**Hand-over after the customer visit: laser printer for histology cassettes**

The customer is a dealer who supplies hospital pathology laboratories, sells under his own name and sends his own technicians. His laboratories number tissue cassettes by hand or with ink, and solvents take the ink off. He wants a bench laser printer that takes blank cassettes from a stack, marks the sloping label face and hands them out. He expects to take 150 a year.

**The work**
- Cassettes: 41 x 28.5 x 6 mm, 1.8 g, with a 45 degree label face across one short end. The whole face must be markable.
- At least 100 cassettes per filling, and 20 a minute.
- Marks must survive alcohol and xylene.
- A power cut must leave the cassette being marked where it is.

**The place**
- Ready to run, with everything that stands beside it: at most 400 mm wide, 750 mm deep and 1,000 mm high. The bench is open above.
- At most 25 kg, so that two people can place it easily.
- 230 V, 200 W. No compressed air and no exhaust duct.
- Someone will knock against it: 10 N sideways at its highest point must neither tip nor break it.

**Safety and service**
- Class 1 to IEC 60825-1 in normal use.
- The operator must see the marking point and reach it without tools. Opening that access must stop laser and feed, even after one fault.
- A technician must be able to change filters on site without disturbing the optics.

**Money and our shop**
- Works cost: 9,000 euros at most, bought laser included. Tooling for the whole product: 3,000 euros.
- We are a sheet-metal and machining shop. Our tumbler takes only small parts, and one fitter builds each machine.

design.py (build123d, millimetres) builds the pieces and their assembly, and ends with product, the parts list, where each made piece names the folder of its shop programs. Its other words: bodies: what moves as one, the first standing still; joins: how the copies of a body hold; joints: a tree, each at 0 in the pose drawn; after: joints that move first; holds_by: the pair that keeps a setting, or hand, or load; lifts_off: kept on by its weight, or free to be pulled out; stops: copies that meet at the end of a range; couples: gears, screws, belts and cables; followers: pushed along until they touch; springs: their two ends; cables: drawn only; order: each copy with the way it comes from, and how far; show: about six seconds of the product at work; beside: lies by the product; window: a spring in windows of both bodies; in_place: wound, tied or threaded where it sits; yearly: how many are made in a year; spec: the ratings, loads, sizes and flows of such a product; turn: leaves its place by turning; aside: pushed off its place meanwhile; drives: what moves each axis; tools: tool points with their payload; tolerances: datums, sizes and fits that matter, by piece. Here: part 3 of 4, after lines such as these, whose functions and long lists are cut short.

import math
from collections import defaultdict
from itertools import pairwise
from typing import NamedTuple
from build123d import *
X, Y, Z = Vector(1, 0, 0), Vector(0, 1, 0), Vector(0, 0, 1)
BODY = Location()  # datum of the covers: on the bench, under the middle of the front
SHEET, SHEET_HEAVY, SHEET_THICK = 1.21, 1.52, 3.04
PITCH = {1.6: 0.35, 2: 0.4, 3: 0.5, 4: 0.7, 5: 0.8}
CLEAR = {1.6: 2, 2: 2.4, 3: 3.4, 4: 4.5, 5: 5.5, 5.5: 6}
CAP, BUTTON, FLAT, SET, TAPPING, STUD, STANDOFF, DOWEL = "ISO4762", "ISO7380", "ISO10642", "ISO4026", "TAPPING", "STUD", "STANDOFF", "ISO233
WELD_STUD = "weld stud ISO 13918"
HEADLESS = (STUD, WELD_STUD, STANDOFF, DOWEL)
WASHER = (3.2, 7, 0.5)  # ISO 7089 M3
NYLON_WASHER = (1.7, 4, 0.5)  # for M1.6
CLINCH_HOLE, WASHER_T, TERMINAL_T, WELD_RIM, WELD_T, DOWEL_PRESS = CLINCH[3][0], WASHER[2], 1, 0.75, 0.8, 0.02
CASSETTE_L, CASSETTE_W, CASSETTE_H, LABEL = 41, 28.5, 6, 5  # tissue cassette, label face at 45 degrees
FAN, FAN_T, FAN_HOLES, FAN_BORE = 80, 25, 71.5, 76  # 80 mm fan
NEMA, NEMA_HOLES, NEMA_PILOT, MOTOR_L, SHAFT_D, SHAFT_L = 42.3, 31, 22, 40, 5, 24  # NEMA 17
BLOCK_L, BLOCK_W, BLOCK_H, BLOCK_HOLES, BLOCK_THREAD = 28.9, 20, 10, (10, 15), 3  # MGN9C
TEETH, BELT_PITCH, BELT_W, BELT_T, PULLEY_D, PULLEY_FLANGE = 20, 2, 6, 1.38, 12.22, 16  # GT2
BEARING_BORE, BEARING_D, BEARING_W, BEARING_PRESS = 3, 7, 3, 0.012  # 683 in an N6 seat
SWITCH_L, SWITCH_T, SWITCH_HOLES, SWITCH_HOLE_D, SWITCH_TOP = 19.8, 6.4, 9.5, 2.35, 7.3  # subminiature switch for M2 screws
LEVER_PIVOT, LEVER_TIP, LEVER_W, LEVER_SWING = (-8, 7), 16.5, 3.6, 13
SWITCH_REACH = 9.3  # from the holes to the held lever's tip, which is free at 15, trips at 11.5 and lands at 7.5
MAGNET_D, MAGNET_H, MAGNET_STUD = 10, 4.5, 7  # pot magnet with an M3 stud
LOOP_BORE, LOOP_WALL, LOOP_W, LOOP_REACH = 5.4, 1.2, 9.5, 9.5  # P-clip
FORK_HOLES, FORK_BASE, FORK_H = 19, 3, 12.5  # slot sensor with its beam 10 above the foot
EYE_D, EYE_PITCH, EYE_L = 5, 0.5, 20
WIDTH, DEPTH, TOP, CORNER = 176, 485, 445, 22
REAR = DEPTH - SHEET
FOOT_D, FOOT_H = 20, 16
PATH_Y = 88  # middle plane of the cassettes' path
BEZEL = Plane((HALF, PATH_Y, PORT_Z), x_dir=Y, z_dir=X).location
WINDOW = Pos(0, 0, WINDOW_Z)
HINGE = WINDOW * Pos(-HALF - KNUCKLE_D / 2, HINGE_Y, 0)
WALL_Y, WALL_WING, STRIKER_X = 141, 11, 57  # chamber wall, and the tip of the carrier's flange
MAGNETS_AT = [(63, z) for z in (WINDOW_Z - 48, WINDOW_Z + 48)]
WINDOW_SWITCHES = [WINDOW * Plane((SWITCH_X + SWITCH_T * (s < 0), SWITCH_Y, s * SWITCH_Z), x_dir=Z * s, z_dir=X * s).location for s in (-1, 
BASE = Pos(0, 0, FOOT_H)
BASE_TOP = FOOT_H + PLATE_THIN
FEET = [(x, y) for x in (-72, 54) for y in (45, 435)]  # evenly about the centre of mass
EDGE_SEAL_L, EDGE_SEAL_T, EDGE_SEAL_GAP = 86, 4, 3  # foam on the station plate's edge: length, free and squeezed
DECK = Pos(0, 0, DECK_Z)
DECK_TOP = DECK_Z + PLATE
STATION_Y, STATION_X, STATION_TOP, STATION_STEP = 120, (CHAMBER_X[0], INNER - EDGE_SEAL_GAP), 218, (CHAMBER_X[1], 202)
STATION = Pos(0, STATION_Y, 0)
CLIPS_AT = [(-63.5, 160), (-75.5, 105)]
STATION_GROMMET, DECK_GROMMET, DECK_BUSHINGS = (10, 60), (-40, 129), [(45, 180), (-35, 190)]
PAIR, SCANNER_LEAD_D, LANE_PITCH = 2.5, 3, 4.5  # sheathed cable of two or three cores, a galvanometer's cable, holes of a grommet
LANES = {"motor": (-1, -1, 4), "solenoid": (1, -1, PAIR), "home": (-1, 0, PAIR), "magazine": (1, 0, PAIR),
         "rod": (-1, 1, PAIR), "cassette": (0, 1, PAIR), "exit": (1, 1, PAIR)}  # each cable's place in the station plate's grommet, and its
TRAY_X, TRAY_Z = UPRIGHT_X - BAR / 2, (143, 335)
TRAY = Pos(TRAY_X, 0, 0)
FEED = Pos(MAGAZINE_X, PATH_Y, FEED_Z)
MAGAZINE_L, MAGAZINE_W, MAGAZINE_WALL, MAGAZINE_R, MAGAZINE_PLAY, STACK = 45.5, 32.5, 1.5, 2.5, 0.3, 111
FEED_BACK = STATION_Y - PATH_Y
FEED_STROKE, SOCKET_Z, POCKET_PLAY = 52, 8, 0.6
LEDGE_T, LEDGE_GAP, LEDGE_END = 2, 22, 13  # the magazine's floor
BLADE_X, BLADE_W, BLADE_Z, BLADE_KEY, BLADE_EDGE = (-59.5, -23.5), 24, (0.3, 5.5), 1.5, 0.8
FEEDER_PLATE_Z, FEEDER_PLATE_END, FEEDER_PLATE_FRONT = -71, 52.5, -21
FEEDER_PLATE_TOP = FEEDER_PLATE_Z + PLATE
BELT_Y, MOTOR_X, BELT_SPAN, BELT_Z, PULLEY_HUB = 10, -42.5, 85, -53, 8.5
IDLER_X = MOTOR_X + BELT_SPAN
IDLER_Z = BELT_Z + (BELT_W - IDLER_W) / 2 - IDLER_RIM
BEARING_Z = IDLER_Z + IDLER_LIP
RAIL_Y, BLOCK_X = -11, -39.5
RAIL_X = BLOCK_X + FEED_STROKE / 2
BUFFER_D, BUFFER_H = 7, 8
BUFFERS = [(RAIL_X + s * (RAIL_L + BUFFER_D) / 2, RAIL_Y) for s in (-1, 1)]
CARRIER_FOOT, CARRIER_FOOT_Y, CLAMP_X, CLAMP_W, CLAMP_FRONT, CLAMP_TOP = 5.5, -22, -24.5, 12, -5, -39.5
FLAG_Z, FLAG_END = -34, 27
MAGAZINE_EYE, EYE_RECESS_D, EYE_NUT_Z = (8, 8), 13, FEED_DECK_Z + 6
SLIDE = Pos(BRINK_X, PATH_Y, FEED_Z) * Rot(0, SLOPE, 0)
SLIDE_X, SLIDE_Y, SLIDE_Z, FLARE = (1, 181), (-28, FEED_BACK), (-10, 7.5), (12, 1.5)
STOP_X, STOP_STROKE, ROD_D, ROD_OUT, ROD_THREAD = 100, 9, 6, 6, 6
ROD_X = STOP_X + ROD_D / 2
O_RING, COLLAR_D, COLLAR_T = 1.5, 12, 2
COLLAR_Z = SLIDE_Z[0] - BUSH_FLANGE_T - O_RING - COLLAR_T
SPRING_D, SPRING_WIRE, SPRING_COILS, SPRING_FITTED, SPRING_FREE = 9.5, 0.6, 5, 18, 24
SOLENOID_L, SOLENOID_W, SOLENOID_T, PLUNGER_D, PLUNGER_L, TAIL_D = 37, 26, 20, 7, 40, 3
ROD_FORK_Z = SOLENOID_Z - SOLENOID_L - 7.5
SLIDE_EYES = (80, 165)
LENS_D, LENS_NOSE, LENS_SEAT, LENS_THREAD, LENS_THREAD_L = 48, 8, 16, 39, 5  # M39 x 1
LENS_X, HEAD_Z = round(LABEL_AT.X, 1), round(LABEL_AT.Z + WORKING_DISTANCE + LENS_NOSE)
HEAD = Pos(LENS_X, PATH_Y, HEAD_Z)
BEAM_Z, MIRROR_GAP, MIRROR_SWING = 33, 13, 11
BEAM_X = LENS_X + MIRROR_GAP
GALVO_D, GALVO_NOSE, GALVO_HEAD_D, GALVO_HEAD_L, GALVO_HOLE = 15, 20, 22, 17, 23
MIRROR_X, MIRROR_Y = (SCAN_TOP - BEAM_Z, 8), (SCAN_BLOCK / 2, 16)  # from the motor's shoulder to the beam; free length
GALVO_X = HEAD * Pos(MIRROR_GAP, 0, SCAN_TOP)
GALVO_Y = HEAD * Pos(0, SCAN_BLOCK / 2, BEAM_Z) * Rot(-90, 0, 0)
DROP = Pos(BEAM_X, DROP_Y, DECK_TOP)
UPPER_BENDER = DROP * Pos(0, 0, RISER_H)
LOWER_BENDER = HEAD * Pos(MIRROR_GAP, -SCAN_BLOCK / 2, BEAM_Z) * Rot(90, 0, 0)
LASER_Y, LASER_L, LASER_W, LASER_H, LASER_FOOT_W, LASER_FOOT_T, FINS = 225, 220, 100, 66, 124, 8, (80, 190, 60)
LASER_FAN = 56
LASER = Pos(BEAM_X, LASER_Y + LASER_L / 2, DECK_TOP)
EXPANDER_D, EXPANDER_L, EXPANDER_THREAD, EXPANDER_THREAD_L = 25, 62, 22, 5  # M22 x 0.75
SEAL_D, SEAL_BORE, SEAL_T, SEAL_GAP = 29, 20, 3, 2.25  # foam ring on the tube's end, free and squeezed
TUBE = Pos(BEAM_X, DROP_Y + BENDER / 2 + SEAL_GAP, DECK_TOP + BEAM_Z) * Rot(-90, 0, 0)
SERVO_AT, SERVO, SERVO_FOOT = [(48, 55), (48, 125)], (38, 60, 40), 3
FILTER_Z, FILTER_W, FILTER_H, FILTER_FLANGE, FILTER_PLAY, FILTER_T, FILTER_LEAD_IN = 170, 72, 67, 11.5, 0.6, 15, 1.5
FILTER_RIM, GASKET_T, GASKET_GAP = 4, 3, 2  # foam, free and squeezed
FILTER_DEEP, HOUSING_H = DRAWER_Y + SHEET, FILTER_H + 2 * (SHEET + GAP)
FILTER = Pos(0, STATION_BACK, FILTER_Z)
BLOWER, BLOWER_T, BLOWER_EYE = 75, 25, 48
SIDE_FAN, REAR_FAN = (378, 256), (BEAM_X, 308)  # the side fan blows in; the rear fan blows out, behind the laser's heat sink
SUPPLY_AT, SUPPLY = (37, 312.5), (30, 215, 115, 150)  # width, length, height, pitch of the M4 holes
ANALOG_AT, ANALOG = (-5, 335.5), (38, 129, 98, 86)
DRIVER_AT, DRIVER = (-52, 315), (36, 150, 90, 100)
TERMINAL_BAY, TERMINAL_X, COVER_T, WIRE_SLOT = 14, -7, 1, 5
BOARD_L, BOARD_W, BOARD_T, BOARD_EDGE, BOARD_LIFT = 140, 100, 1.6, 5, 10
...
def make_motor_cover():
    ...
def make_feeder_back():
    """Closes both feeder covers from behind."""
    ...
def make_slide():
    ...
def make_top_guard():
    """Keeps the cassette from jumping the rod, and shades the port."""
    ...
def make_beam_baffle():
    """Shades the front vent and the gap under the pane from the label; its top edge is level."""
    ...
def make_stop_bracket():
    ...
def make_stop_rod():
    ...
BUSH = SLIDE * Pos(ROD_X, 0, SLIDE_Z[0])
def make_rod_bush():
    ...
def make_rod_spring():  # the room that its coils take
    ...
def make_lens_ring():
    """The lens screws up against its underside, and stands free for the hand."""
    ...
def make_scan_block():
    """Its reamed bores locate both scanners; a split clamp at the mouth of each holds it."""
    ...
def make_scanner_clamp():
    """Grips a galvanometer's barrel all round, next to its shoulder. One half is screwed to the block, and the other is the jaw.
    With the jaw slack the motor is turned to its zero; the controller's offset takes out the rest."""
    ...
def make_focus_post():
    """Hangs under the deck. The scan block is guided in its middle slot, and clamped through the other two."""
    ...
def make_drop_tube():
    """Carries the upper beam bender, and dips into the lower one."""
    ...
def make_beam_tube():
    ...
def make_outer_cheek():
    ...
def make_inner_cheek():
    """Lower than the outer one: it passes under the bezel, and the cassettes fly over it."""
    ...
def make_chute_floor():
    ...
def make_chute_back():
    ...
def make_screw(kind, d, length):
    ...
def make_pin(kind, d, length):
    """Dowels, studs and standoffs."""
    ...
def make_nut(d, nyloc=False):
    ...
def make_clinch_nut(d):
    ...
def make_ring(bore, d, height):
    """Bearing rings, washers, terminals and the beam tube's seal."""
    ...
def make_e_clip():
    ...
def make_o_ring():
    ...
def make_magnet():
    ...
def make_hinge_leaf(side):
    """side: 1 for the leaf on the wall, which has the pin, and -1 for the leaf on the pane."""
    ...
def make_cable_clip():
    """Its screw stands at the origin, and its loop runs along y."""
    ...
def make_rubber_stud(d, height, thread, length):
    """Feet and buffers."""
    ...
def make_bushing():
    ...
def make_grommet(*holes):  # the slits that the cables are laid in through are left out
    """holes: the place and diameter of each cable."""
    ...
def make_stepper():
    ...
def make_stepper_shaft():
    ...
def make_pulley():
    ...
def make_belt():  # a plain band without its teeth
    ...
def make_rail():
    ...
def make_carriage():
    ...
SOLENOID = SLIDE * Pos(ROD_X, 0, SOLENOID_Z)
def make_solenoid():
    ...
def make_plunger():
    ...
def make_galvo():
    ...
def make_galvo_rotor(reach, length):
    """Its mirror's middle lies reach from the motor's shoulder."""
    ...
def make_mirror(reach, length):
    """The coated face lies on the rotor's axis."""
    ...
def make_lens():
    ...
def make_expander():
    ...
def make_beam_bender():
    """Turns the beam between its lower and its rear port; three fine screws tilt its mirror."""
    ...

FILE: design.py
def make_laser():
    fins_w, fins_l, fins_h = FINS
    with BuildPart() as laser:
        block(both(LASER_W), both(LASER_L), (0, LASER_H))
        chamfer(laser.edges().filter_by(Axis.Y).group_by(Axis.Z)[-1], 4)
        block(both(LASER_FOOT_W), both(LASER_L), (0, LASER_FOOT_T))
        # shrouded heat sink; its own fan blows through it toward the rear
        block(both(fins_w), both(fins_l), (-fins_h, 0))
        with BuildSketch(front_plane(fins_l / 2)):
            with Locations((0, -fins_h / 2)), GridLocations((fins_w - 2) / 12, 0, 12, 1):
                Rectangle((fins_w - 2) / 12 - 2, fins_h - 2)
        extrude(amount=fins_l - FAN_T, mode=CUT)
        with BuildSketch(front_plane(-fins_l / 2)):
            with Locations((0, -fins_h / 2)):
                Circle(LASER_FAN / 2)
                Circle(LASER_FAN / 4, mode=CUT)
        extrude(amount=-FAN_T, mode=CUT)
        with BuildSketch(front_plane(-LASER_L / 2)):
            with Locations((0, BEAM_Z)):
                Circle(EXPANDER_THREAD / 2)
        extrude(amount=-EXPANDER_THREAD_L - 1, mode=CUT)
        clearance(LASER_SCREWS, datum=LASER)
    return laser.part


def make_mirror_driver():
    width, length, height = SERVO
    with BuildPart() as driver:
        block(both(width), both(length), (0, SERVO_FOOT))  # heat bracket
        block((-width / 2, SERVO_FOOT - width / 2), both(length), (0, height))
        block((-12, -10.4), both(length), (SERVO_FOOT, height))  # board and its parts
        block((-10.4, 0), both(length - 16), (12, height - 6))
        drill(SERVO_SCREWS, Pos(*SERVO_AT[0], DECK_TOP), CLEAR[3], 0, SERVO_FOOT)
    return driver.part


def terminal_bay(size):
    width, length, height, _ = size
    return (-width / 2, width / 2 - TERMINAL_BAY), (length / 2 - TERMINAL_BAY, length / 2), (10, height - 10)


def make_terminal_cover(size):
    """Keeps fingers off a supply's terminals; the wires pass a slot."""
    x, y, z = terminal_bay(size)
    with BuildPart() as cover:
        block(x, y, z)
        block((x[0] + COVER_T, x[1]), (y[0], y[1] - COVER_T), z, CUT)
        block(both(WIRE_SLOT, TERMINAL_X), y, (z[0] + 4, z[1] - 4), CUT)
    return cover.part


def make_unit(size):
    """A cased supply or driver that stands on edge, with its terminals at the rear."""
    width, length, height, pitch = size
    with BuildPart() as unit:
        block(both(width), both(length), (0, height))
        block(*terminal_bay(size), CUT)
        with BuildSketch(Plane.YZ.offset(-width / 2)):
            with Locations((-8, height / 2)), GridLocations(8, height / 3, int(length / 12), 2):
                SlotOverall(height / 4, 3, rotation=90)
        extrude(amount=1, mode=CUT)
        for y in both(pitch):
            disc(4, (0, 5), (0, y), CUT)
    return unit.part


def make_controller():
    with BuildPart() as controller:
        with BuildSketch():
            Rectangle(CONTROLLER_L, CONTROLLER_W)
            with Locations(*CONTROLLER_HOLES):
                Circle(3.2 / 2, mode=CUT)
        extrude(amount=BOARD_T)
        block(both(23), both(23), (BOARD_T, 4))
        for y in both(CONTROLLER_W - 24):  # sockets
            block(both(42), both(14, y), (BOARD_T, 13))
    return controller.part


def make_fan():
    """It blows along +z, out past its struts."""
    with BuildPart() as fan:
        with BuildSketch():
            RectangleRounded(FAN, FAN, 4)
            Circle(FAN_BORE / 2, mode=CUT)
            with Locations(*square(FAN_HOLES)):
                Circle(4.3 / 2, mode=CUT)
        extrude(amount=FAN_T)
        disc(32, (2, FAN_T))
        with Locations((0, 0, FAN_T - 1.5)), PolarLocations(0, 2):
            Box(FAN - 2, 3, 3)
        with Locations((0, 0, FAN_T / 2 - 1)), PolarLocations(25.5, 7):
            Box(21, 20, 1, rotation=(40, 0, 0))
    return fan.part


def make_blower():
    with BuildPart() as blower:
        with BuildSketch(front_plane(0)):
            Circle(BLOWER / 2 - 2)
            span((0, BLOWER / 2), (2 - BLOWER / 2, 0))
            with Locations(*[(x, z) for x, _, z in BLOWER_STUDS.points]):
                Circle(6)
                Circle(CLEAR[4] / 2, mode=CUT)
        extrude(amount=-BLOWER_T)
        with BuildSketch(front_plane(0)):
            Circle(BLOWER_EYE / 2)
        extrude(amount=2 - BLOWER_T, mode=CUT)
        block((0, BLOWER / 2), (2, BLOWER_T - 2), (4 - BLOWER / 2, -2), CUT)  # outlet
    return blower.part


def make_filter():
    with BuildPart() as cartridge:
        with BuildSketch() as plan:
            span(both(FILTER_W - FILTER_PLAY), (0, FILTER_T))
            chamfer(plan.vertices(), FILTER_LEAD_IN)  # rides up on to the gasket
        extrude(amount=(FILTER_H - FILTER_PLAY) / 2, both=True)
        with BuildSketch(Plane.YZ):
            span((0, FILTER_T), both(FILTER_H - FILTER_PLAY), 1)
        extrude(amount=FILTER_W, both=True, mode=Mode.INTERSECT)
        for y in (0, FILTER_T - 2):
            block(both(FILTER_W - 2 * FILTER_RIM), (y, y + 2), both(FILTER_H - 2 * FILTER_RIM), CUT)
    return cartridge.part


def make_filter_gasket():
    """Seals round the suction hole, and presses both cartridges home."""
    with BuildPart() as gasket:
        with BuildSketch(front_plane(0)):
            Rectangle(FILTER_W - FILTER_PLAY, FILTER_H - FILTER_PLAY)
            Rectangle(FILTER_W - 2 * FILTER_RIM, FILTER_H - 2 * FILTER_RIM, mode=CUT)
        extrude(amount=-GASKET_T)
    return gasket.part


def make_switch():
    with BuildPart() as switch:
        with BuildSketch():
            span(both(SWITCH_L), (-2.9, SWITCH_TOP))
            with GridLocations(SWITCH_HOLES, 0, 2, 1):
                Circle(SWITCH_HOLE_D / 2, mode=CUT)
        extrude(amount=SWITCH_T)
        disc(1.7, both(LEVER_W + 0.1, SWITCH_T / 2), LEVER_PIVOT, CUT)
        block(both(2, -2.5), (SWITCH_TOP, SWITCH_TOP + 0.4), both(3, SWITCH_T / 2))  # button
        for x in (-8, 0, 8):
            block(both(0.5, x), (-6.2, -2.9), both(2.8, SWITCH_T / 2))
    return switch.part


def make_switch_lever():
    """Held past its tripping point."""
    x, y = LEVER_PIVOT
    with BuildPart() as lever:
        with BuildSketch(Plane.XY.offset(SWITCH_T / 2)):
            Polygon((x, y + 0.6), (LEVER_TIP, SWITCH_REACH - 0.3), (LEVER_TIP, SWITCH_REACH), (x, y + 0.9), align=None)
            with Locations(LEVER_PIVOT):
                Circle(0.8)
        extrude(amount=LEVER_W / 2, both=True)
    return lever.part


def make_slot_sensor():
    with BuildPart() as sensor:
        with BuildSketch():
            RectangleRounded(FORK_HOLES + 6, 6, 2)
            with GridLocations(FORK_HOLES, 0, 2, 1):
                Circle(1.6, mode=CUT)
        extrude(amount=FORK_BASE)
        with GridLocations(8.5, 0, 2, 1):
            Box(3.5, 6, FORK_H, align=UP)
    return sensor.part


def make_photo_sensor():
    with BuildPart() as sensor:
        disc(EYE_D, (-EYE_L, 0))
    return sensor.part


def make_inlet():
    width, height, deep = INLET
    with BuildPart() as inlet:
        with BuildSketch():
            RectangleRounded(*INLET_FLANGE[:2], 4)
            with GridLocations(INLET_HOLES, 0, 2, 1):
                Circle(CLEAR[3] / 2, mode=CUT)
        extrude(amount=INLET_FLANGE[2])
        block(both(width), both(height), (-deep, 0))
        with BuildSketch(Plane.XY.offset(INLET_FLANGE[2])) as mouth:
            span(both(24), (-21, -5))
            chamfer(mouth.vertices().group_by(Axis.Y)[-1], 4)
        extrude(amount=-17, mode=CUT)
        for x, y in ((-7, -15), (7, -15), (0, -11)):
            block(both(2, x), both(4, y), (-15, -1))
        block(both(22), (-3, 6), (2, 2.5))  # fuse drawer
        block(both(18), (9, 21), (2, 5))  # rocker
    return inlet.part


def make_inlet_boot():
    """Stretched over the inlet's terminals."""
    width, height = (size - 2 * BOOT_GRIP for size in INLET[:2])
    with BuildPart() as boot:
        block(both(width + 2 * BOOT_WALL), both(height + 2 * BOOT_WALL), BOOT_Z)
        block(both(width), both(height), (BOOT_Z[0] + BOOT_WALL, BOOT_Z[1]), CUT)
        with BuildSketch(Plane.XY.offset(BOOT_Z[0])):
            with Locations(*[(-x, z - MAINS_PITCH / 2) for x, z in INLET_TAGS.values()]):
                SlotCenterToCenter(MAINS_PITCH, MAINS_D + 1, rotation=90)
        extrude(amount=BOOT_WALL, mode=CUT)
    return boot.part


def make_data_socket(mouth):
    width, height, deep = SOCKET_BODY
    with BuildPart() as socket:
        block(both(width), both(height), (-deep, 0))
        block(both(mouth[0]), both(mouth[1]), (-12, 0), CUT)
        for x in both(SOCKET_HOLES):
            disc(3, (-6, 0), (x, 0), CUT)
    return socket.part


# ---------------------------------------------------------------- the work
def cassette_side(z):
    """Side outline of a cassette from its lower right corner up; the label face looks to the left."""
    return [(CASSETTE_L / 2, z), (CASSETTE_L / 2, z + CASSETTE_H - 2), (CASSETTE_L / 2 - 2, z + CASSETTE_H - 2), (CASSETTE_L / 2 - 2, z + CASSETTE_H)]


def cassette_label(z):
    return [(LABEL - CASSETTE_L / 2, z + CASSETTE_H), (-CASSETTE_L / 2, z + CASSETTE_H - LABEL), (-CASSETTE_L / 2, z)]


def make_cassette():
    with BuildPart() as cassette:
        with BuildSketch(Plane.XZ):
            Polygon(*cassette_side(0), *cassette_label(0), align=None)
        extrude(amount=CASSETTE_W / 2, both=True)
        block(both(30, 1.5), both(25.5), (1, CASSETTE_H), CUT)
        with Locations((1.5, 0)), GridLocations(3.5, 8, 8, 3):
            Box(1, 6, 2, mode=CUT)
    return cassette.part


def make_cassette_stack():  # loose cassettes as one solid
    levels = [n * CASSETTE_H for n in range(STACK)]
    with BuildPart() as stack:
        with BuildSketch(Plane.XZ):
            Polygon(*[p for z in levels for p in cassette_side(z)], *[p for z in levels[::-1] for p in cassette_label(z)], align=None)
        extrude(amount=CASSETTE_W / 2, both=True)
        block(both(30, 1.5), both(25.5), (levels[-1] + 1, levels[-1] + CASSETTE_H), CUT)
    return stack.part


def screws(row):
    if row.kind in HEADLESS:
        return under(row, 0, make_pin(row.kind, row.d, row.length))
    screw = make_screw(row.kind, row.d, row.length)
    return [place * screw for place in row.places()]


def under(row, grip, piece):
    """Nuts and terminals on the far side of the grip."""
    return [place * Rot(180, 0, 0) * piece for place in row.places(sunk=grip)]


def nuts(name):
    row, grip = NUTTED[name]
    return under(row, grip, make_nut(row.d, name in NYLOCS))


def clinch_nuts(name):
    row, grip, _ = CLINCHED[name]
    return under(row, grip, make_clinch_nut(row.d))


def facing(at, way, across):
    return Plane(at, x_dir=across, z_dir=way).location


INLET_PLACE = facing((INLET_AT[0], DEPTH, INLET_AT[1]), Y, -X)
HOME_FORK = FEED * facing((CLAMP_X, FEED_BACK, FLAG_Z - SHEET / 2), -Y, Z)
ROD_FORK = SLIDE * facing((ROD_X, SOLENOID_T / 2, ROD_FORK_Z), -Y, X)
EYES = [FEED * Pos(*MAGAZINE_EYE, -LEDGE_T), *(SLIDE * Pos(x, 0, -1) for x in SLIDE_EYES)]
EYE_NUTS = [FEED * facing((*MAGAZINE_EYE, EYE_NUT_Z), -Z, X), *(SLIDE * facing((x, 0, SLIDE_Z[0]), -Z, X) for x in SLIDE_EYES)]
MOTOR = FEED * Pos(MOTOR_X, BELT_Y, FEEDER_PLATE_Z)
IDLER = FEED * Pos(IDLER_X, BELT_Y, 0)

if __name__ == "__main__":
    upright, cassette, lever, magnet, bender = make_upright(), make_cassette(), make_switch_lever(), make_magnet(), make_beam_bender()
    foot, buffer = make_rubber_stud(FOOT_D, FOOT_H, 5, 6), make_rubber_stud(BUFFER_D, BUFFER_H, 3, 6)
    bushing, fan, switch, fork, eye, clip = make_bushing(), make_fan(), make_switch(), make_slot_sensor(), make_photo_sensor(), make_cable_clip()
    terminal, washer, servo = make_ring(4.3, 8, TERMINAL_T), make_ring(*WASHER), make_mirror_driver()
    scanner_clamp, station_seal = make_scanner_clamp(), make_station_seal()
    inner_ring, outer_ring = make_ring(BEARING_BORE, 4.3, BEARING_W), make_ring(4.4, BEARING_D, BEARING_W)
    assembly = Compound(children=[
        BASE * make_base_plate(),  # Base plate-1
        *[Pos(x, y, FOOT_H) * Rot(180, 0, 0) * foot for x, y in FEET],  # Foot
        *[place * upright for place in UPRIGHT_PLACES],  # Upright
        DECK * make_optical_deck(),  # Optical deck-1
        STATION * make_station_plate(),  # Station plate-1
        Pos(0, 0, STATION_TOP) * make_chamber_wall(),  # Chamber wall-1
        TRAY * make_electronics_tray(),  # Electronics tray-1
        WINDOW * make_switch_bracket(),  # Switch bracket-1
        DECK * make_front_seal(),  # Front seal-1
        make_side_seal(),  # Side seal-1
        *[Pos(0, 0, z) * station_seal for z in (BASE_TOP, STATION_STEP[1] + 1 - EDGE_SEAL_L)],  # Station seal
        facing((STATION_GROMMET[0], STATION_Y, STATION_GROMMET[1]), -Y, X) * make_grommet(*LANES.values()),  # Station grommet-1
        Pos(*DECK_GROMMET, DECK_TOP) * make_grommet((0, 0, SCANNER_LEAD_D)),  # Deck grommet-1
        *[Pos(x, y, DECK_TOP) * bushing for x, y in DECK_BUSHINGS],  # Cable bushing
        *[facing((x, STATION_Y, z), -Y, X) * clip for x, z in CLIPS_AT],  # Cable clip
        BODY * make_shell(),  # Shell-1
        BODY * make_left_wall(),  # Left wall-1
        BODY * make_lid(),  # Lid-1
        BODY * make_service_door(),  # Service door-1
        BODY * make_rear_panel(),  # Rear panel-1
        BEZEL * make_port_bezel(),  # Port bezel-1
        WINDOW * make_window_pane(),  # Window pane-1
        WINDOW * make_window_carrier(),  # Window carrier-1
        WINDOW * make_hinge_strip(),  # Hinge strip-1
        make_hinge_post(),  # Hinge post-1
        HINGE * make_hinge_leaf(1),  # Window hinge-1
        HINGE * make_hinge_leaf(-1),  # Window hinge leaf-1
        WINDOW * make_window_frame(),  # Window frame-1
        WINDOW * make_recess_spacer(),  # Recess spacer-1
        WINDOW * make_recess_panel(),  # Recess panel-1
        *[facing((x, WALL_Y - SHEET, z), -Y, X) * magnet for x, z in MAGNETS_AT],  # Window magnet
        *[facing((x, WALL_Y, z), Y, X) * make_nut(3) for x, z in MAGNETS_AT],  # Window magnet nut
        *[place * switch for place in (*WINDOW_SWITCHES, *DOOR_SWITCHES)],  # Interlock switch
        *[place * lever for place in (*WINDOW_SWITCHES, *DOOR_SWITCHES)],  # Interlock lever
        FEED * make_magazine(),  # Magazine-1
        FEED * make_magazine_floor(),  # Magazine floor-1
        FEED * make_magazine_socket(),  # Magazine socket-1
        FEED * make_magazine_guide(),  # Magazine guide-1
        FEED * make_feed_deck(),  # Feed deck-1
        FEED * make_transition_plate(),  # Transition plate-1
        FEED * make_feeder_plate(),  # Feeder plate-1
        FEED * make_feeder_cover(),  # Feeder cover-1
        FEED * make_motor_cover(),  # Motor cover-1
        FEED * make_feeder_back(),  # Feeder back-1
        MOTOR * make_stepper(),  # Feed motor-1
        MOTOR * make_stepper_shaft(),  # Feed motor shaft-1
        FEED * Pos(MOTOR_X, BELT_Y, BELT_Z) * make_pulley(),  # Pulley-1
        FEED * Pos(MOTOR_X + BELT_SPAN / 2, BELT_Y, BELT_Z) * make_belt(),  # Belt-1
        IDLER * Pos(0, 0, IDLER_Z) * make_idler(),  # Idler-1
        IDLER * Pos(0, 0, FEEDER_PLATE_TOP) * make_idler_post(),  # Idler post-1
        *[IDLER * Pos(0, 0, BEARING_Z + n * BEARING_W) * inner_ring for n in range(2)],  # Idler bearing inner ring
        *[IDLER * Pos(0, 0, BEARING_Z + n * BEARING_W) * outer_ring for n in range(2)],  # Idler bearing outer ring
        IDLER * Pos(0, 0, BEARING_Z + 2 * BEARING_W + 0.15) * make_e_clip(),  # Idler clip-1
        FEED * Pos(RAIL_X, RAIL_Y, FEEDER_PLATE_TOP) * make_rail(),  # Rail-1
        FEED * Pos(BLOCK_X, RAIL_Y, FEEDER_PLATE_TOP) * make_carriage(),  # Rail carriage-1
        *[FEED * Pos(x, y, FEEDER_PLATE_TOP) * buffer for x, y in BUFFERS],  # End buffer
        FEED * make_pusher_carrier(),  # Pusher carrier-1
        FEED * make_belt_clamp(),  # Belt clamp-1
        FEED * make_pusher_blade(),  # Pusher blade-1
        *[place * fork for place in (HOME_FORK, ROD_FORK)],  # Slot sensor
        *[place * eye for place in EYES],  # Cassette sensor
        *[place * make_nut(EYE_D) for place in EYE_NUTS],  # Sensor lock nut
        SLIDE * make_slide(),  # Slide-1
        SLIDE * make_top_guard(),  # Top guard-1
        SLIDE * make_beam_baffle(),  # Beam baffle-1
        SLIDE * make_stop_bracket(),  # Stop bracket-1
        BUSH * make_rod_bush(),  # Rod bush-1
        SLIDE * Pos(ROD_X, 0, COLLAR_Z) * make_stop_rod(),  # Stop rod-1
        SLIDE * Pos(ROD_X, 0, COLLAR_Z + COLLAR_T + O_RING / 2) * make_o_ring(),  # Rod buffer-1
        SOLENOID * make_rod_spring(),  # Rod spring-1
        SOLENOID * make_solenoid(),  # Stop solenoid-1
        SOLENOID * make_plunger(),  # Stop solenoid plunger-1
        HEAD * make_lens_ring(),  # Lens ring-1
        HEAD * make_lens(),  # Lens-1
        HEAD * make_scan_block(),  # Scan block-1
        *[galvo * scanner_clamp for galvo in (GALVO_X, GALVO_Y)],  # Scanner clamp
        GALVO_X * make_galvo(),  # Mirror X motor-1
        GALVO_X * Rot(0, 0, -135) * make_galvo_rotor(*MIRROR_X),  # Mirror X rotor-1
        GALVO_X * Rot(0, 0, -135) * make_mirror(*MIRROR_X),  # Mirror X-1
        GALVO_Y * make_galvo(),  # Mirror Y motor-1
        GALVO_Y * Rot(0, 0, 45) * make_galvo_rotor(*MIRROR_Y),  # Mirror Y rotor-1
        GALVO_Y * Rot(0, 0, 45) * make_mirror(*MIRROR_Y),  # Mirror Y-1
        HEAD * make_focus_post(),  # Focus post-1
        *[place * bender for place in (UPPER_BENDER, LOWER_BENDER)],  # Beam bender
        DROP * make_drop_tube(),  # Drop tube-1
        TUBE * make_beam_tube(),  # Beam tube-1
        TUBE * Pos(0, 0, -SEAL_T) * make_ring(SEAL_BORE, SEAL_D, SEAL_T),  # Beam tube seal-1
        facing((BEAM_X, LASER_Y, DECK_TOP + BEAM_Z), -Y, X) * make_expander(),  # Beam expander-1
        LASER * make_laser(),  # Laser-1
        *[Pos(x, y, DECK_TOP) * servo for x, y in SERVO_AT],  # Mirror driver
        make_fume_nozzle(),  # Fume nozzle-1
        FILTER * make_filter_housing(),  # Filter housing-1
        FILTER * make_filter_drawer(),  # Filter drawer-1
        FILTER * make_filter_gasket(),  # Filter gasket-1
        FILTER * Pos(0, GASKET_GAP, 0) * make_filter(),  # HEPA filter-1
        FILTER * Pos(0, GASKET_GAP + FILTER_T, 0) * make_filter(),  # Carbon filter-1
        FILTER * Pos(0, FILTER_DEEP + SHEET, 0) * make_blower(),  # Blower-1
        facing((TRAY_X + FAN_T, *SIDE_FAN), -X, Y) * fan,  # Fan-1
        facing((REAR_FAN[0], REAR - FAN_T, REAR_FAN[1]), Y, X) * fan,  # Fan-2

        Pos(*SUPPLY_AT, BASE_TOP) * make_unit(SUPPLY),  # Main supply-1
        Pos(*SUPPLY_AT, BASE_TOP) * make_terminal_cover(SUPPLY),  # Main supply cover-1
        Pos(*ANALOG_AT, BASE_TOP) * make_unit(ANALOG),  # Mirror supply-1
        Pos(*ANALOG_AT, BASE_TOP) * make_terminal_cover(ANALOG),  # Mirror supply cover-1
        Pos(*DRIVER_AT, BASE_TOP) * make_unit(DRIVER),  # Laser driver-1
        BOARD * make_motion_board(),  # Motion board-1
        CONTROLLER * make_controller(),  # Marking controller-1
        INLET_PLACE * make_inlet(),  # Mains inlet-1
        INLET_PLACE * make_inlet_boot(),  # Inlet boot-1
        facing((SOCKET_AT[0][0], REAR, SOCKET_AT[0][1]), Y, -X) * make_data_socket((12, 11)),  # USB socket-1
        facing((SOCKET_AT[1][0], REAR, SOCKET_AT[1][1]), Y, -X) * make_data_socket((12, 8.5)),  # Network socket-1
        CHUTE * make_outer_cheek(),  # Outer cheek-1
        CHUTE * make_inner_cheek(),  # Inner cheek-1
        CHUTE * make_chute_floor(),  # Chute floor-1
        CHUTE * make_chute_back(),  # Chute back-1
        FEED * cassette,  # Cassette-1
        SLIDE * Pos(STOP_X - CASSETTE_L / 2, 0, 0) * cassette,  # Cassette-2
        FEED * Pos(0, 0, CASSETTE_H) * make_cassette_stack(),  # Cassette stack-1
        *screws(UPRIGHT_LOWER),  # Upright foot screw
        *screws(UPRIGHT_UPPER),  # Upright head screw
        *screws(STATION_SCREWS),  # Station plate screw
        *screws(STATION_DOWELS),  # Station plate dowel
        *screws(WALL_LOWER),  # Chamber wall foot screw
        *screws(WALL_UPPER),  # Chamber wall head screw
        *screws(TRAY_SCREWS),  # Tray screw
        *screws(UNIT_SCREWS),  # Supply screw
        *screws(DOOR_SWITCH_SCREWS),  # Door switch screw
        *screws(EARTH_SCREWS),  # Earth screw
        *screws(CLIP_SCREWS),  # Cable clip screw
        *screws(BOARD_STANDOFFS),  # Board standoff
        *screws(BOARD_SCREWS),  # Board screw
        *screws(CONTROLLER_STANDOFFS),  # Controller standoff
        *screws(CONTROLLER_SCREWS),  # Controller screw
        *screws(SIDE_FAN_SCREWS),  # Side fan screw
        *screws(FILTER_SCREWS),  # Filter housing screw
        *screws(NOZZLE_SCREWS),  # Nozzle screw
        *screws(BLOWER_STUDS),  # Blower stud
        *screws(HOOD_DOWEL),  # Hood dowel
        *screws(SHELL_SIDE),  # Shell side screw
        *screws(DOOR_SCREWS),  # Door screw
        *screws(REAR_SCREWS),  # Rear panel screw
        *screws(LID_SCREWS),  # Lid screw
        *screws(RECESS_STUDS),  # Recess stud
        *screws(PANE_SCREWS),  # Hinge pane screw
        *screws(HINGE_SCREWS),  # Hinge wall screw
        *screws(CARRIER_SCREWS),  # Window carrier screw
        *screws(WINDOW_SWITCH_SCREWS),  # Window switch screw
        *screws(SWITCH_STUDS),  # Switch bracket stud
        *screws(BEZEL_SCREWS),  # Bezel screw
        *screws(GUIDE_SCREWS),  # Guide screw
        *screws(REAR_FAN_SCREWS),  # Rear fan screw
        *screws(INLET_SCREWS),  # Inlet screw
        *screws(SOCKET_SCREWS),  # Data socket screw
        *screws(LID_EARTH),  # Lid earth stud
        *screws(DOOR_EARTH),  # Door earth stud
        *screws(REAR_EARTH),  # Rear earth stud
        *screws(MOTOR_SCREWS),  # Motor screw, thread lock
        *screws(RAIL_SCREWS),  # Rail screw, thread lock
        *screws(BLOCK_SCREWS),  # Carriage screw, thread lock
        *screws(CLAMP_SCREWS),  # Belt clamp screw, thread lock
        *screws(BLADE_SCREW),  # Blade screw, thread lock
        *screws(POST_SCREW),  # Idler post screw, thread lock
        *screws(PULLEY_SCREW),  # Pulley set screw, thread lock
        *screws(FEEDER_SCREWS),  # Feeder plate screw
        *screws(FEEDER_DOWELS),  # Feeder plate dowel
        *screws(FEED_DECK_SCREWS),  # Feed deck screw
        *screws(FEED_DECK_DOWELS),  # Feed deck dowel
        *screws(TRANSITION_SCREWS),  # Transition plate screw
        *screws(MAGAZINE_SCREWS),  # Magazine socket screw
        *screws(HOME_SCREWS),  # Home sensor screw
        *screws(FEEDER_COVER_SCREWS),  # Feeder cover screw
        *screws(FEEDER_BACK_SCREWS),  # Feeder back screw
        *screws(SLIDE_SCREWS),  # Slide screw
        *screws(SLIDE_DOWELS),  # Slide dowel
        *screws(GUARD_SCREWS),  # Guard screw
        *screws(BAFFLE_SCREWS),  # Baffle screw
        *screws(BRACKET_SCREWS),  # Stop bracket screw, thread lock
        *screws(BUSH_SCREWS),  # Rod bush screw, thread lock
        *screws(SOLENOID_SCREWS),  # Solenoid screw, thread lock
        *screws(ROD_FORK_SCREWS),  # Rod sensor screw
        *screws(RING_SCREWS),  # Lens ring screw
        *screws(FOCUS_POST_SCREWS),  # Focus post screw
        *screws(FOCUS_POST_DOWELS),  # Focus post dowel
        *screws(FOCUS_GUIDES),  # Focus guide dowel
        *screws(FOCUS_CLAMP_SCREWS),  # Focus clamp screw
        *screws(FOCUS_SCREW),  # Focus screw
        *screws(UPPER_BENDER_SCREWS),  # Upper bender screw
        *screws(LOWER_BENDER_SCREWS),  # Lower bender screw
        *screws(GRIP_X_MOUNT),  # Scanner X mount screw
        *screws(GRIP_Y_MOUNT),  # Scanner Y mount screw
        *screws(GRIP_X_SCREW),  # Scanner X clamp screw
        *screws(GRIP_Y_SCREW),  # Scanner Y clamp screw
        *screws(TUBE_SCREW),  # Beam tube set screw
        *screws(LASER_SCREWS),  # Laser screw
        *screws(SERVO_SCREWS),  # Mirror driver screw
        *screws(OUTER_CHEEK_SCREWS),  # Outer cheek screw
        *screws(INNER_CHEEK_SCREWS),  # Inner cheek screw
        *clinch_nuts("Lid"),  # Lid clinch nut
        *clinch_nuts("Inlet"),  # Inlet clinch nut
        *clinch_nuts("Rod sensor"),  # Rod sensor clinch nut
        *clinch_nuts("Bezel"),  # Bezel clinch nut
        *nuts("Recess"),  # Recess nut
        *nuts("Blower"),  # Blower nut
        *nuts("Window switch"),  # Window switch nut
        *nuts("Switch bracket"),  # Switch bracket nut
        *nuts("Lid earth"),  # Lid earth nut
        *nuts("Door earth"),  # Door earth nut
        *nuts("Rear earth"),  # Rear earth nut
        *[copy for row in (LID_EARTH, DOOR_EARTH, REAR_EARTH) for copy in under(row, WELD_T, terminal)],  # Earth terminal
        *under(EARTH_SCREWS, 0, terminal),  # Base earth terminal
        *under(POST_SCREW, 0, washer),  # Idler post washer
        *under(BRACKET_SCREWS, 0, washer),  # Stop bracket washer
        *under(CARRIER_SCREWS, 0, make_ring(*NYLON_WASHER)),  # Window carrier washer
    ])


# ---------------------------------------------------------------- wiring
def lead(d, colour, *corners):
    """A fixed cable along straight runs, with bends of 3.3 diameters."""
    points = [Vector(p) for p in corners]
    ways = [(b - a).normalized() for a, b in pairwise(points)]
    through = [(points[0], ways[0])]
    for corner, (a, b) in zip(points[1:], pairwise(ways)):
        reach = 3.3 * d * math.tan(math.radians(a.get_angle(b)) / 2)
        through += [(corner - a * reach, a), (corner + b * reach, b)]
    through.append((points[-1], ways[-1]))
    return {"d": d, "finish": f"{colour} rubber", "through": [["frame", [round(v, 2) for v in p], [round(v, 3) for v in way]] for p, way in through]}


def on(datum, *point):
    return (datum * Pos(*point)).position


def plug(name):
    return on(BOARD, *PLUGS[name], BOARD_T)


def into(name, x):
    """The last two corners of a cable that ends on the motion board."""
    end = plug(name)
    return (x, end.Y, end.Z), end


def from_chamber(name, *corners):
    """Down to the grommet in the station plate, through it in a lane of its own, and up to the motion board."""
    *lane, d = LANES[name]
    x, z = (middle + LANE_PITCH * n for middle, n in zip(STATION_GROMMET, lane))
    last, riser = Vector(corners[-1]), 200 - LANE_PITCH * lane[1]
    across = [(last.X, last.Y, z)] if abs(last.X - x) > 20 else []
    return lead(d, "black", *corners, *across, (x, last.Y, z), (x, riser, z), (x, riser, plug(name).Z), *into(name, x))


def terminal_of(at, size, z):
    return Vector(at[0] + TERMINAL_X, at[1] + size[1] / 2 - TERMINAL_BAY, z)


def inlet_tag(name):
    x, z = INLET_TAGS[name]
    return Vector(INLET_AT[0] + x, DEPTH - INLET[2], INLET_AT[1] + z)


def mains(colour):
    """From the inlet to both supplies, each core in a level service loop."""
    tag, rear = inlet_tag(colour), SERVICE_LOOP[colour]
    main, analog = terminal_of(SUPPLY_AT, SUPPLY, tag.Z), terminal_of(ANALOG_AT, ANALOG, tag.Z - MAINS_PITCH)
    loop = [(tag.X, tag.Y), (tag.X, 430), (-8, 430), (-8, rear)]
    plans = [(main, [*loop, (main.X, rear)]), (analog, [*loop, (12, rear), (12, 412), (analog.X, 412)])]
    return [lead(MAINS_D, colour, *[(x, y, end.Z) for x, y in plan], end) for end, plan in plans]


LID_STUD, DOOR_STUD, REAR_STUD = (Vector(row.points[0]) - row.way * (WELD_T + TERMINAL_T / 2) for row in (LID_EARTH, DOOR_EARTH, REAR_EARTH))
DOOR_BOND, EARTH, LID_BOND, REAR_BOND = (Vector(point) for point in EARTH_SCREWS.points)
UPPER_CLIP, LOWER_CLIP = (Vector(x + LOOP_REACH, STATION_Y - LOOP_WALL - LOOP_BORE / 2, z) for x, z in CLIPS_AT)
HOME_X, MAGAZINE_LEAD_X = both(LOOP_BORE / 2, UPPER_CLIP.X)
LOWER_TAG, UPPER_TAG = (on(place, 0, -6.2, SWITCH_T / 2) for place in WINDOW_SWITCHES)
DRIVER_TOP = BASE_TOP + DRIVER[2]
MAIN_OUT, MIRROR_OUT, DRIVER_IN = terminal_of(SUPPLY_AT, SUPPLY, 115), terminal_of(ANALOG_AT, ANALOG, 100), terminal_of(DRIVER_AT, DRIVER, 92)
CONTROL_X, (CONTROL_FRONT, CONTROL_REAR) = on(CONTROLLER, 0, 0, 13).X, both(CONTROLLER_W - 24, CONTROLLER.position.Y)
SERVO_X, SERVO_TOP = SERVO_AT[0][0], DECK_TOP + SERVO[2] - 6
USB_TAIL, NETWORK_TAIL = (Vector(x, REAR - SOCKET_BODY[2], z) for x, z in SOCKET_AT)
# Mains 100-240 V, 2.3 A at most: inlet with fuse, switch and filter -> both supplies, in double-insulated cores under boot and covers.
# Earth: inlet -> both supplies, and a screw of its own in the base; hood, door and rear panel are each bonded to the base by a lead.
# Every lead to the rear panel lies in an untied service loop: the panel draws back 85 before a live, data or fan lead is taut, and 130 before an earth is.
# +24 V, 10.5 A (main supply) -> motion board J1, fuse F1 7 A -> F2 1 A: blower 0.3 A and two fans 0.1 A each; F3 1 A: 5 V converter U1 and the guard circuit.
# Guard: each door switch feeds one window switch, and each of these the coil of its own force-guided relay, K1 or K2, and an interlock input of the laser driver.
# The window switches lie behind the chamber wall, where only the window's two tongues reach them.
# +24 V through K1 and K2 in series and the soft start Q1 -> laser driver 4 A (J2); behind F4 2 A, stepper driver A1 (1 A a phase) and solenoid 0.6 A.
# The controller reads each relay's break contact, and turns Q1 on only after both have been seen to open and to close, and the job is started again from the host.
# +5 V, 1 A (U1) -> controller U2, five sensors (an input of U2 each), and the marking controller over the link cable.
# +-15 V, 2 A (mirror supply) -> both mirror drivers -> coil and position detector of each galvanometer.
# The marking controller commands both mirror drivers and the laser driver (gate, pulse rate, power), reads the laser's temperature, and talks to the host by USB or network.
# Leads with unlike pin-outs have unlike plugs (JST): inlet VH 2, laser driver NV 2; window switches PH 2, door switches PH 3, interlock inputs PH 4;
# blower XA 2, solenoid XA 3; fans XH 2, sensors XH 3, motor XH 4, link XH 6.
# The harness is tied every 80 mm and on both sides of each bushing; ties and plugs are left out
cables = [
    *mains("brown"), *mains("blue"), *mains("green"),
    lead(2, "green", inlet_tag("earth"), (EARTH.X, 434, 48), (-10, 434, 48), (-10, 476, 48), (-10, 476, 30), (-50, 476, 30), (-50, 446, 30), (EARTH.X, 438, 26), EARTH + Y * 3.5),
    lead(2, "green", DOOR_BOND - X * 3.5, (-67, EARTH.Y, 26), (-67, EARTH.Y, 200), (DOOR_STUD.X + 3, DOOR_STUD.Y, 200), DOOR_STUD + Z * 4 + X),  # slack to lay the door aside
    lead(2, "green", REAR_BOND + Y * 3.5, (REAR_BOND.X, 438, 27), (50, 438, 27), (50, 476, 27), (22, 476, 27), (22, 476, 44), (22, 448, 44),
         (REAR_STUD.X, 448, 44), (REAR_STUD.X, 470, 34), REAR_STUD - Z * 4 - Y),
    lead(2, "green", LID_BOND - Y * 3.5, (LID_BOND.X, 408, 26), (-30, 408, 45), (-30, 408, 130), (-35, 408, 290), (-35, 300, 290), (-39, 194, 290),
         (-39, 194, 380), (LID_STUD.X, 194, 400), (LID_STUD.X, 400, 436), LID_STUD - Y * 4 - Z),
    lead(4.5, "red", MAIN_OUT, (MAIN_OUT.X, 432, MAIN_OUT.Z), (16, 432, plug("supply").Z), *into("supply", 16)),
    lead(4, "red", DRIVER_IN, (DRIVER_IN.X, 402, DRIVER_IN.Z), (DRIVER_IN.X, 402, plug("laser").Z), *into("laser", DRIVER_IN.X)),
    lead(6, "black", (DRIVER_AT[0], 262, DRIVER_TOP), (DRIVER_AT[0], 262, 230), (-35, 186, 270), (-35, 186, 412), (-35, LASER_Y, 412)),
    lead(4, "grey", (CONTROL_X, CONTROL_FRONT + 5, 173), (DRIVER_AT[0], CONTROL_FRONT + 5, 173), (DRIVER_AT[0], CONTROL_FRONT + 5, DRIVER_TOP)),
    lead(PAIR, "yellow", (DRIVER_AT[0], plug("guard").Y, DRIVER_TOP), *into("guard", DRIVER_AT[0])),
    lead(4, "grey", (-30, LASER_Y, 385), (-31, 193, 385), (-31, 193, 282), (-20, CONTROL_FRONT, 282), (-20, CONTROL_FRONT, 162), (CONTROL_X, CONTROL_FRONT, 162)),
    lead(3.5, "grey", MIRROR_OUT, (MIRROR_OUT.X, 414, MIRROR_OUT.Z), (MIRROR_OUT.X, 414, 289), (MIRROR_OUT.X, 182, 289),
         (41, 182, 289), (41, 182, 405), (SERVO_X - 5, 143, 412), (SERVO_X - 5, 143, SERVO_TOP)),
    lead(4, "grey", (CONTROL_X, CONTROL_FRONT, 184), (-2, CONTROL_FRONT, 184), (-2, CONTROL_FRONT, 280), (-2, 176, 280),
         (46, 176, 280), (46, 176, 420), (SERVO_X - 5, 134, 420), (SERVO_X - 5, 134, SERVO_TOP)),
    lead(3.5, "grey", (SERVO_X, 108, 388), (64, 108, 388), (64, 72, 388), (SERVO_X, 72, 388)),
    lead(4, "grey", (SERVO_X, 114, 378), (64, 114, 378), (64, 66, 378), (SERVO_X, 66, 378)),
    lead(SCANNER_LEAD_D, "black", on(GALVO_X, 6, 0, GALVO_HEAD_L), (22, PATH_Y, 375), (22, PATH_Y, 416), (SERVO_X - 5, 75, 416), (SERVO_X - 5, 75, SERVO_TOP)),
    lead(SCANNER_LEAD_D, "black", on(GALVO_Y, -GALVO_HEAD_D / 2, 0, 9), (*DECK_GROMMET, HEAD_Z + BEAM_Z), (*DECK_GROMMET, 424), (SERVO_X - 5, 115, 424), (SERVO_X - 5, 115, SERVO_TOP)),
    lead(3, "grey", (CONTROL_X, CONTROL_FRONT, 196), (14, CONTROL_FRONT, 196), (14, CONTROL_FRONT, plug("link").Z), *into("link", 14)),
    lead(4, "black", USB_TAIL, (USB_TAIL.X, 442, USB_TAIL.Z), (USB_TAIL.X, 442, 224), (8, 442, 224), (8, 442, 188), (CONTROL_X, 442, 188)),
    lead(4, "black", NETWORK_TAIL, (NETWORK_TAIL.X, 443, NETWORK_TAIL.Z), (NETWORK_TAIL.X, 443, 138), (-8, 443, 138), (-8, 436, 165), (CONTROL_X, 436, 165)),
    lead(PAIR, "black", (TRAY_X, SIDE_FAN[0], SIDE_FAN[1] + 1), (28, SIDE_FAN[0], plug("side_fan").Z), *into("side_fan", 28)),
    lead(PAIR, "black", (20, REAR - FAN_T, plug("rear_fan").Z), (20, 448, plug("rear_fan").Z), (20, 448, 222), (20, 428, 222), (20, 428, plug("rear_fan").Z), *into("rear_fan", 20)),
    lead(PAIR, "black", (0, 175, FILTER_Z + BLOWER / 2 - 2), (0, 175, plug("blower").Z - 6), (0, 220, plug("blower").Z), *into("blower", 0)),
    *[lead(PAIR, "black", on(place, 0, -6.2, SWITCH_T / 2), (x, y, BASE_TOP + SWITCH_T / 2), (x, 222, BASE_TOP + SWITCH_T / 2),
           (x, 222, plug(name).Z), *into(name, x))
      for place, y, x, name in zip(DOOR_SWITCHES, DOOR_SWITCH_Y, (-28, -24), ("door", "second door"))],
    lead(PAIR, "black", LOWER_TAG, (LOWER_TAG.X, 186, LOWER_TAG.Z), (-16, 186, 260), (-16, plug("lower").Y, 260), *into("lower", -16)),
    lead(PAIR, "black", UPPER_TAG, (UPPER_TAG.X, 190, UPPER_TAG.Z), (-7, 190, UPPER_TAG.Z), (-7, 190, 270), (-7, plug("upper").Y, 270), *into("upper", -7)),
    from_chamber("motor", on(MOTOR, NEMA / 2 + 6, 0, 4.5 - MOTOR_L), (-115, 98, 108.5), (-101, 98, 134), (LOWER_CLIP.X, LOWER_CLIP.Y, 134),
                 LOWER_CLIP - Z * 12, (LOWER_CLIP.X, 100, 75)),
    from_chamber("solenoid", on(SOLENOID, SOLENOID_W / 2, 0, -10), on(SOLENOID, SOLENOID_W / 2 + 10, 0, -10)),
    from_chamber("home", on(HOME_FORK, 4.5, -3, 4), (HOME_X, UPPER_CLIP.Y, 185), (HOME_X, UPPER_CLIP.Y, 148), (HOME_X, 108, 130)),
    from_chamber("magazine", on(EYES[0], 0, 0, -EYE_L), on(EYES[0], 0, 0, -EYE_L - 9), (MAGAZINE_LEAD_X, 96, 184),
                 (MAGAZINE_LEAD_X, UPPER_CLIP.Y, 176), (MAGAZINE_LEAD_X, UPPER_CLIP.Y, 148), (MAGAZINE_LEAD_X, 94, 125)),
    from_chamber("rod", on(ROD_FORK, FORK_HOLES / 2 + 3, 0, 1.5), on(ROD_FORK, FORK_HOLES / 2 + 11, 0, 1.5)),
    from_chamber("cassette", on(EYES[1], 0, 0, -EYE_L), on(EYES[1], 0, 0, -EYE_L - 9), on(EYES[1], 0, -20, -EYE_L - 9)),
    from_chamber("exit", on(EYES[2], 0, 0, -EYE_L), on(EYES[2], 0, 0, -EYE_L - 8)),
]


# ---------------------------------------------------------------- product
def way_of(datum, way):
    return [round(v, 5) for v in on(datum, *way) - datum.position]


def numbered(name, count):
    return [f"{name}-{n + 1}" for n in range(count)]


def put(copies, way=Z, travel=60, datum=BODY):
    return {"put": [copies] if isinstance(copies, str) else copies, "from": way_of(datum, way), "travel": travel}


def fit(*rows):
    return [put(row.names(), -row.way if row.kind == WELD_STUD else row.way, row.length + 4, row.frame) for row in rows]


def behind(row, name, travel=12):
    """Nuts come from the far side."""
    return put(numbered(name, len(row.points)), -row.way, travel, row.frame)


def group(name, *steps):
    return {"group": name, "steps": list(steps)}


def thread(d, start, end, male=False, pitch=None):
    return {"male": male, "d": d, "pitch": pitch or PITCH[d], "from": list(start), "to": list(end)}


def threads_for(row, datum, start, end):
    return [thread(row.d, place.position, on(place, 0, 0, start - end)) for place in row.places(datum, start)]


def made(name, material, finish, **more):
    return {name: {"folder": name.lower().replace(" ", "_"), "material": material, "finish": finish, **more}}


def bought(name, finish, grams, **more):
    return {"bought": name, "finish": finish, "grams": grams, **more}


def catalogue(row):
    size = f"{row.d:g}x{row.length:g}"
    return f"{row.kind} {size}" if row.kind in (DOWEL, TAPPING) else f"{row.kind} M{size}"


def set_in(row, piece):
    return [[name, piece, "weld" if row.kind == WELD_STUD else "press"] for name in row.names()]


STEEL, STAINLESS, TURNING_STEEL = "steel DC01", "stainless steel 304", "stainless steel 303"
ALUMINIUM, SHEET_ALUMINIUM, ACETAL = "aluminium 6061-T6", "aluminium 5052-H32", "acetal (POM)"
WHITE, GREY, DARK, BLACK, SATIN = "#dde2df paint", "#aab0ad paint", "#383c41 paint", "#26282b paint", "aluminium"
BLACK_ANODISED, HARD_ANODISED = "#26282b anodised aluminium", "#383c41 anodised aluminium"
STEPPER = "NEMA 17 stepper motor 24 V 1 A, 0.15 N m running"
INTERLOCK = "subminiature interlock micro switch 5 A with 25 mm lever, 0.3 N"
PIANO_HINGE = "stainless piano hinge 32 x 120, pin 2"
GUIDE = "MGN9C profile rail with carriage"
PULL = "open-frame pull solenoid 24 V 14 W, 7 N at 9 mm"
GALVO = "galvanometer scanner motor with position encoder, for 5 mm aperture, +-15 V"
MAIN_SUPPLY = "enclosed power supply 100-240 V to 24 V 250 W with terminal cover"
MIRROR_SUPPLY = "enclosed power supply 100-240 V to +-15 V 2 A with terminal cover"
PULLEY_TRAVEL = TEETH * BELT_PITCH  # mm a turn
FIELD_SWING = 7.2  # of each mirror, for the 50 x 50 mm field behind a 100 mm lens
FEED_PUSH = FEED_STROKE + BLADE_X[1] + CASSETTE_L / 2  # the blade starts clear of the cassette

product = {
    "name": "Laser printer for histology cassettes",
    "yearly": 150,
    "pieces": {
        **made("Shell", STEEL, WHITE), **made("Left wall", STEEL, WHITE), **made("Lid", STEEL, WHITE), **made("Service door", STEEL, WHITE),
        **made("Rear panel", STEEL, WHITE), **made("Recess panel", STEEL, WHITE), **made("Window carrier", STEEL, WHITE), **made("Recess spacer", ACETAL, "#e8ebe9 plastic"),
        **made("Window frame", STEEL, WHITE), **made("Window pane", "acrylic", "#12279c clear plastic"),  # filter grade, OD 5 at 355 nm
        **made("Hinge strip", STAINLESS, "stainless steel"), **made("Hinge post", STEEL, WHITE),
        **made("Port bezel", ALUMINIUM, SATIN), **made("Base plate", ALUMINIUM, SATIN), **made("Upright", ALUMINIUM, SATIN),
        **made("Optical deck", ALUMINIUM, SATIN), **made("Station plate", ALUMINIUM, BLACK_ANODISED), **made("Chamber wall", STEEL, BLACK),
        **made("Electronics tray", STEEL, "zinc steel"), **made("Filter housing", STEEL, "zinc steel"), **made("Filter drawer", STEEL, "zinc steel"),
        **made("Switch bracket", STEEL, "zinc steel"), **made("Fume nozzle", ALUMINIUM, BLACK_ANODISED), **made("Motion board", "FR4", "green"),
        **made("Front seal", "foam", "black rubber"), **made("Side seal", "foam", "black rubber"),  # soft EPDM foam
        **made("Magazine", "PC", "clear"), **made("Magazine socket", ACETAL, "#383c41 plastic"), **made("Magazine guide", ACETAL, "#383c41 plastic"),

        **made("Magazine floor", "PC", "clear"), **made("Feed deck", ALUMINIUM, HARD_ANODISED), **made("Transition plate", STAINLESS, "stainless steel"),
        **made("Feeder plate", ALUMINIUM, SATIN), **made("Feeder cover", STEEL, DARK), **made("Motor cover", STEEL, GREY), **made("Feeder back", STEEL, GREY),
        **made("Pusher carrier", ALUMINIUM, SATIN), **made("Belt clamp", STAINLESS, "stainless steel"), **made("Pusher blade", ACETAL, "white plastic"),
        **made("Idler", ALUMINIUM, SATIN), **made("Idler post", TURNING_STEEL, "stainless steel"),
        **made("Slide", ALUMINIUM, HARD_ANODISED), **made("Top guard", STAINLESS, "stainless steel"), **made("Beam baffle", STEEL, BLACK),
        **made("Stop bracket", STEEL, "zinc steel"), **made("Rod bush", ACETAL, "white plastic"), **made("Stop rod", TURNING_STEEL, "stainless steel"),
        **made("Rod spring", STAINLESS, "stainless steel"),
        **made("Lens ring", ALUMINIUM, BLACK_ANODISED), **made("Scan block", ALUMINIUM, SATIN), **made("Focus post", ALUMINIUM, BLACK_ANODISED),
        **made("Drop tube", ALUMINIUM, BLACK_ANODISED), **made("Beam tube", ALUMINIUM, BLACK_ANODISED), **made("Scanner clamp", ALUMINIUM, BLACK_ANODISED),
        **made("Outer cheek", SHEET_ALUMINIUM, SATIN), **made("Inner cheek", SHEET_ALUMINIUM, SATIN),
        **made("Chute floor", SHEET_ALUMINIUM, SATIN), **made("Chute back", SHEET_ALUMINIUM, SATIN),
        "Foot": bought("rubber foot 20 x 16 with M5 stud", "black rubber", 9, material="rubber", threads=[thread(5, (0, 0, 0), (0, 0, -6), True)]),
        "End buffer": bought("rubber buffer 7 x 8 with M3 stud", "black rubber", 1, material="rubber", threads=[thread(3, (0, 0, 0), (0, 0, -6), True)]),
        "Cable bushing": bought("snap-in cable bushing for a 20 mm hole", "black plastic", 1, material="PA6"),
        "Station grommet": bought("slit EPDM grommet for a 20 mm hole, 7 cables", "black rubber", 3, material="rubber EPDM"),
        "Deck grommet": bought("slit EPDM grommet for a 20 mm hole, one 3 mm cable", "black rubber", 3, material="rubber EPDM"),
        "Station seal": bought("self-adhesive soft EPDM foam strip 8 x 4", "black rubber", 0.5, material="foam"),
        "Cable clip": bought("P-clip for 5 mm of cable", "white plastic", 0.5, material="PA6"),
        "Window hinge": bought(PIANO_HINGE, "stainless steel", 20), "Window hinge leaf": bought(PIANO_HINGE, "stainless steel", 15),
        "Window magnet": bought("ferrite pot magnet 10 x 4.5 with M3 stud, 4 N", "zinc steel", 2.5, threads=[thread(3, (0, 0, 0), (0, 0, -MAGNET_STUD), True)]),
        "Window magnet nut": {"bought": "ISO4032 M3"},
        "Idler post washer": {"bought": "ISO7089 M3"}, "Stop bracket washer": {"bought": "ISO7089 M3"},
        "Window carrier washer": bought("nylon washer 1.7 x 4 x 0.5", "white plastic", 0.006, material="PA6"),
        "Interlock switch": bought(INTERLOCK, "black plastic", 2), "Interlock lever": bought(INTERLOCK, "stainless steel", 0.2),
        "Feed motor": bought(STEPPER, "black paint", 265, threads=[thread(3, (x, y, 0), (x, y, -4.5)) for x, y in square(NEMA_HOLES)]),
        "Feed motor shaft": bought(STEPPER, "steel", 9),
        "Pulley": bought("GT2 pulley, 20 teeth, 5 mm bore", SATIN, 6, material=ALUMINIUM,
                         threads=threads_for(PULLEY_SCREW, FEED * Pos(MOTOR_X, BELT_Y, BELT_Z), -1.5, PULLEY_SCREW.length)),
        "Belt": bought("GT2 toothed belt, 210 mm long, 6 wide", "black rubber", 2, material="rubber"),
        "Idler bearing inner ring": {"bought": "BEARING 683"}, "Idler bearing outer ring": {"bought": "BEARING 683"},
        "Idler clip": {"bought": "DIN6799 2.3"},
        "Rail": bought(GUIDE, "steel", 30),
        "Rail carriage": bought(GUIDE, "steel", 16, threads=[thread(3, (x, y, BLOCK_H), (x, y, BLOCK_H - BLOCK_THREAD)) for x, y in square(BLOCK_HOLES[0], other=BLOCK_HOLES[1])]),
        "Slot sensor": bought("optical slot sensor 5 V, 5 mm slot (home switch)", "black plastic", 3),
        "Cassette sensor": bought("M5 x 0.5 reflective photo sensor 5 V", "chrome", 2.5, threads=[thread(EYE_D, (0, 0, 0), (0, 0, -EYE_L), True, EYE_PITCH)]),
        "Sensor lock nut": {"bought": "ISO4035 M5x0.5"},
        "Rod buffer": {"bought": "ORING 6x1.5"},
        "Stop solenoid": bought(PULL, "zinc steel", 80, threads=threads_for(SOLENOID_SCREWS, SOLENOID, SHEET_HEAVY, SOLENOID_SCREWS.length + 1)),
        "Stop solenoid plunger": bought(PULL, "steel", 13, threads=[thread(3, (0, 0, SPRING_FITTED), (0, 0, SPRING_FITTED + 5), True)]),
        "Lens": bought("f-theta lens 355 nm, f 100, M39 x 1", "black paint", 130, threads=[thread(LENS_THREAD, (0, 0, LENS_SEAT), (0, 0, LENS_SEAT + LENS_THREAD_L), True, 1)]),
        "Mirror X motor": bought(GALVO + ", X", "black paint", 40), "Mirror X rotor": bought(GALVO + ", X", "steel", 3),
        "Mirror X": bought("scan mirror X, 355 nm, 5 mm aperture", "chrome", 0.3, material="glass"),
        "Mirror Y motor": bought(GALVO + ", Y", "black paint", 40), "Mirror Y rotor": bought(GALVO + ", Y", "steel", 3),
        "Mirror Y": bought("scan mirror Y, 355 nm, 5 mm aperture", "chrome", 0.3, material="glass"),
        "Beam expander": bought("beam expander 355 nm 2.5x, M22 x 0.75", "black paint", 80, threads=[thread(EXPANDER_THREAD, (0, 0, 0), (0, 0, -EXPANDER_THREAD_L), True, 0.75)]),
        "Laser": bought("air-cooled pulsed UV laser head 355 nm 3 W with fan and temperature sensor", SATIN, 3500,
                        threads=[thread(EXPANDER_THREAD, (0, -LASER_L / 2, BEAM_Z), (0, EXPANDER_THREAD_L + 1 - LASER_L / 2, BEAM_Z), False, 0.75)]),
        "Beam bender": bought("adjustable 90 degree beam bender 355 nm, 10 mm aperture", "black paint", 55),
        "Beam tube seal": bought("self-adhesive EPDM foam ring 29 x 20 x 3", "black rubber", 0.2, material="foam"),
        "Filter gasket": bought("self-adhesive EPDM foam strip 4 x 3", "black rubber", 0.5, material="foam"),
        "Mirror driver": bought("galvanometer driver board +-15 V 1 A", "green plastic", 90, material="FR4"),
        "HEPA filter": bought("HEPA filter cartridge 71 x 66 x 15", "white plastic", 20),
        "Carbon filter": bought("activated carbon filter cartridge 71 x 66 x 15", "dark grey plastic", 45),
        "Blower": bought("radial blower 75 x 25, 24 V 7 W", "black plastic", 90),
        "Fan": bought("fan 80 x 25, 24 V 2.4 W", "black plastic", 85),
        **{name: bought(kind, SATIN, grams, threads=[thread(4, (0, y, 0), (0, y, 5)) for y in both(size[3])]) for name, kind, size, grams in (
            ("Main supply", MAIN_SUPPLY, SUPPLY, 720), ("Mirror supply", MIRROR_SUPPLY, ANALOG, 440),
            ("Laser driver", "laser diode and Q-switch driver 24 V 4 A with two interlock inputs", DRIVER, 550))},
        "Main supply cover": bought(MAIN_SUPPLY, "clear", 3, material="PC"), "Mirror supply cover": bought(MIRROR_SUPPLY, "clear", 3, material="PC"),
        "Inlet boot": bought("insulating boot for a C14 inlet", "black rubber", 7, material="TPE"),
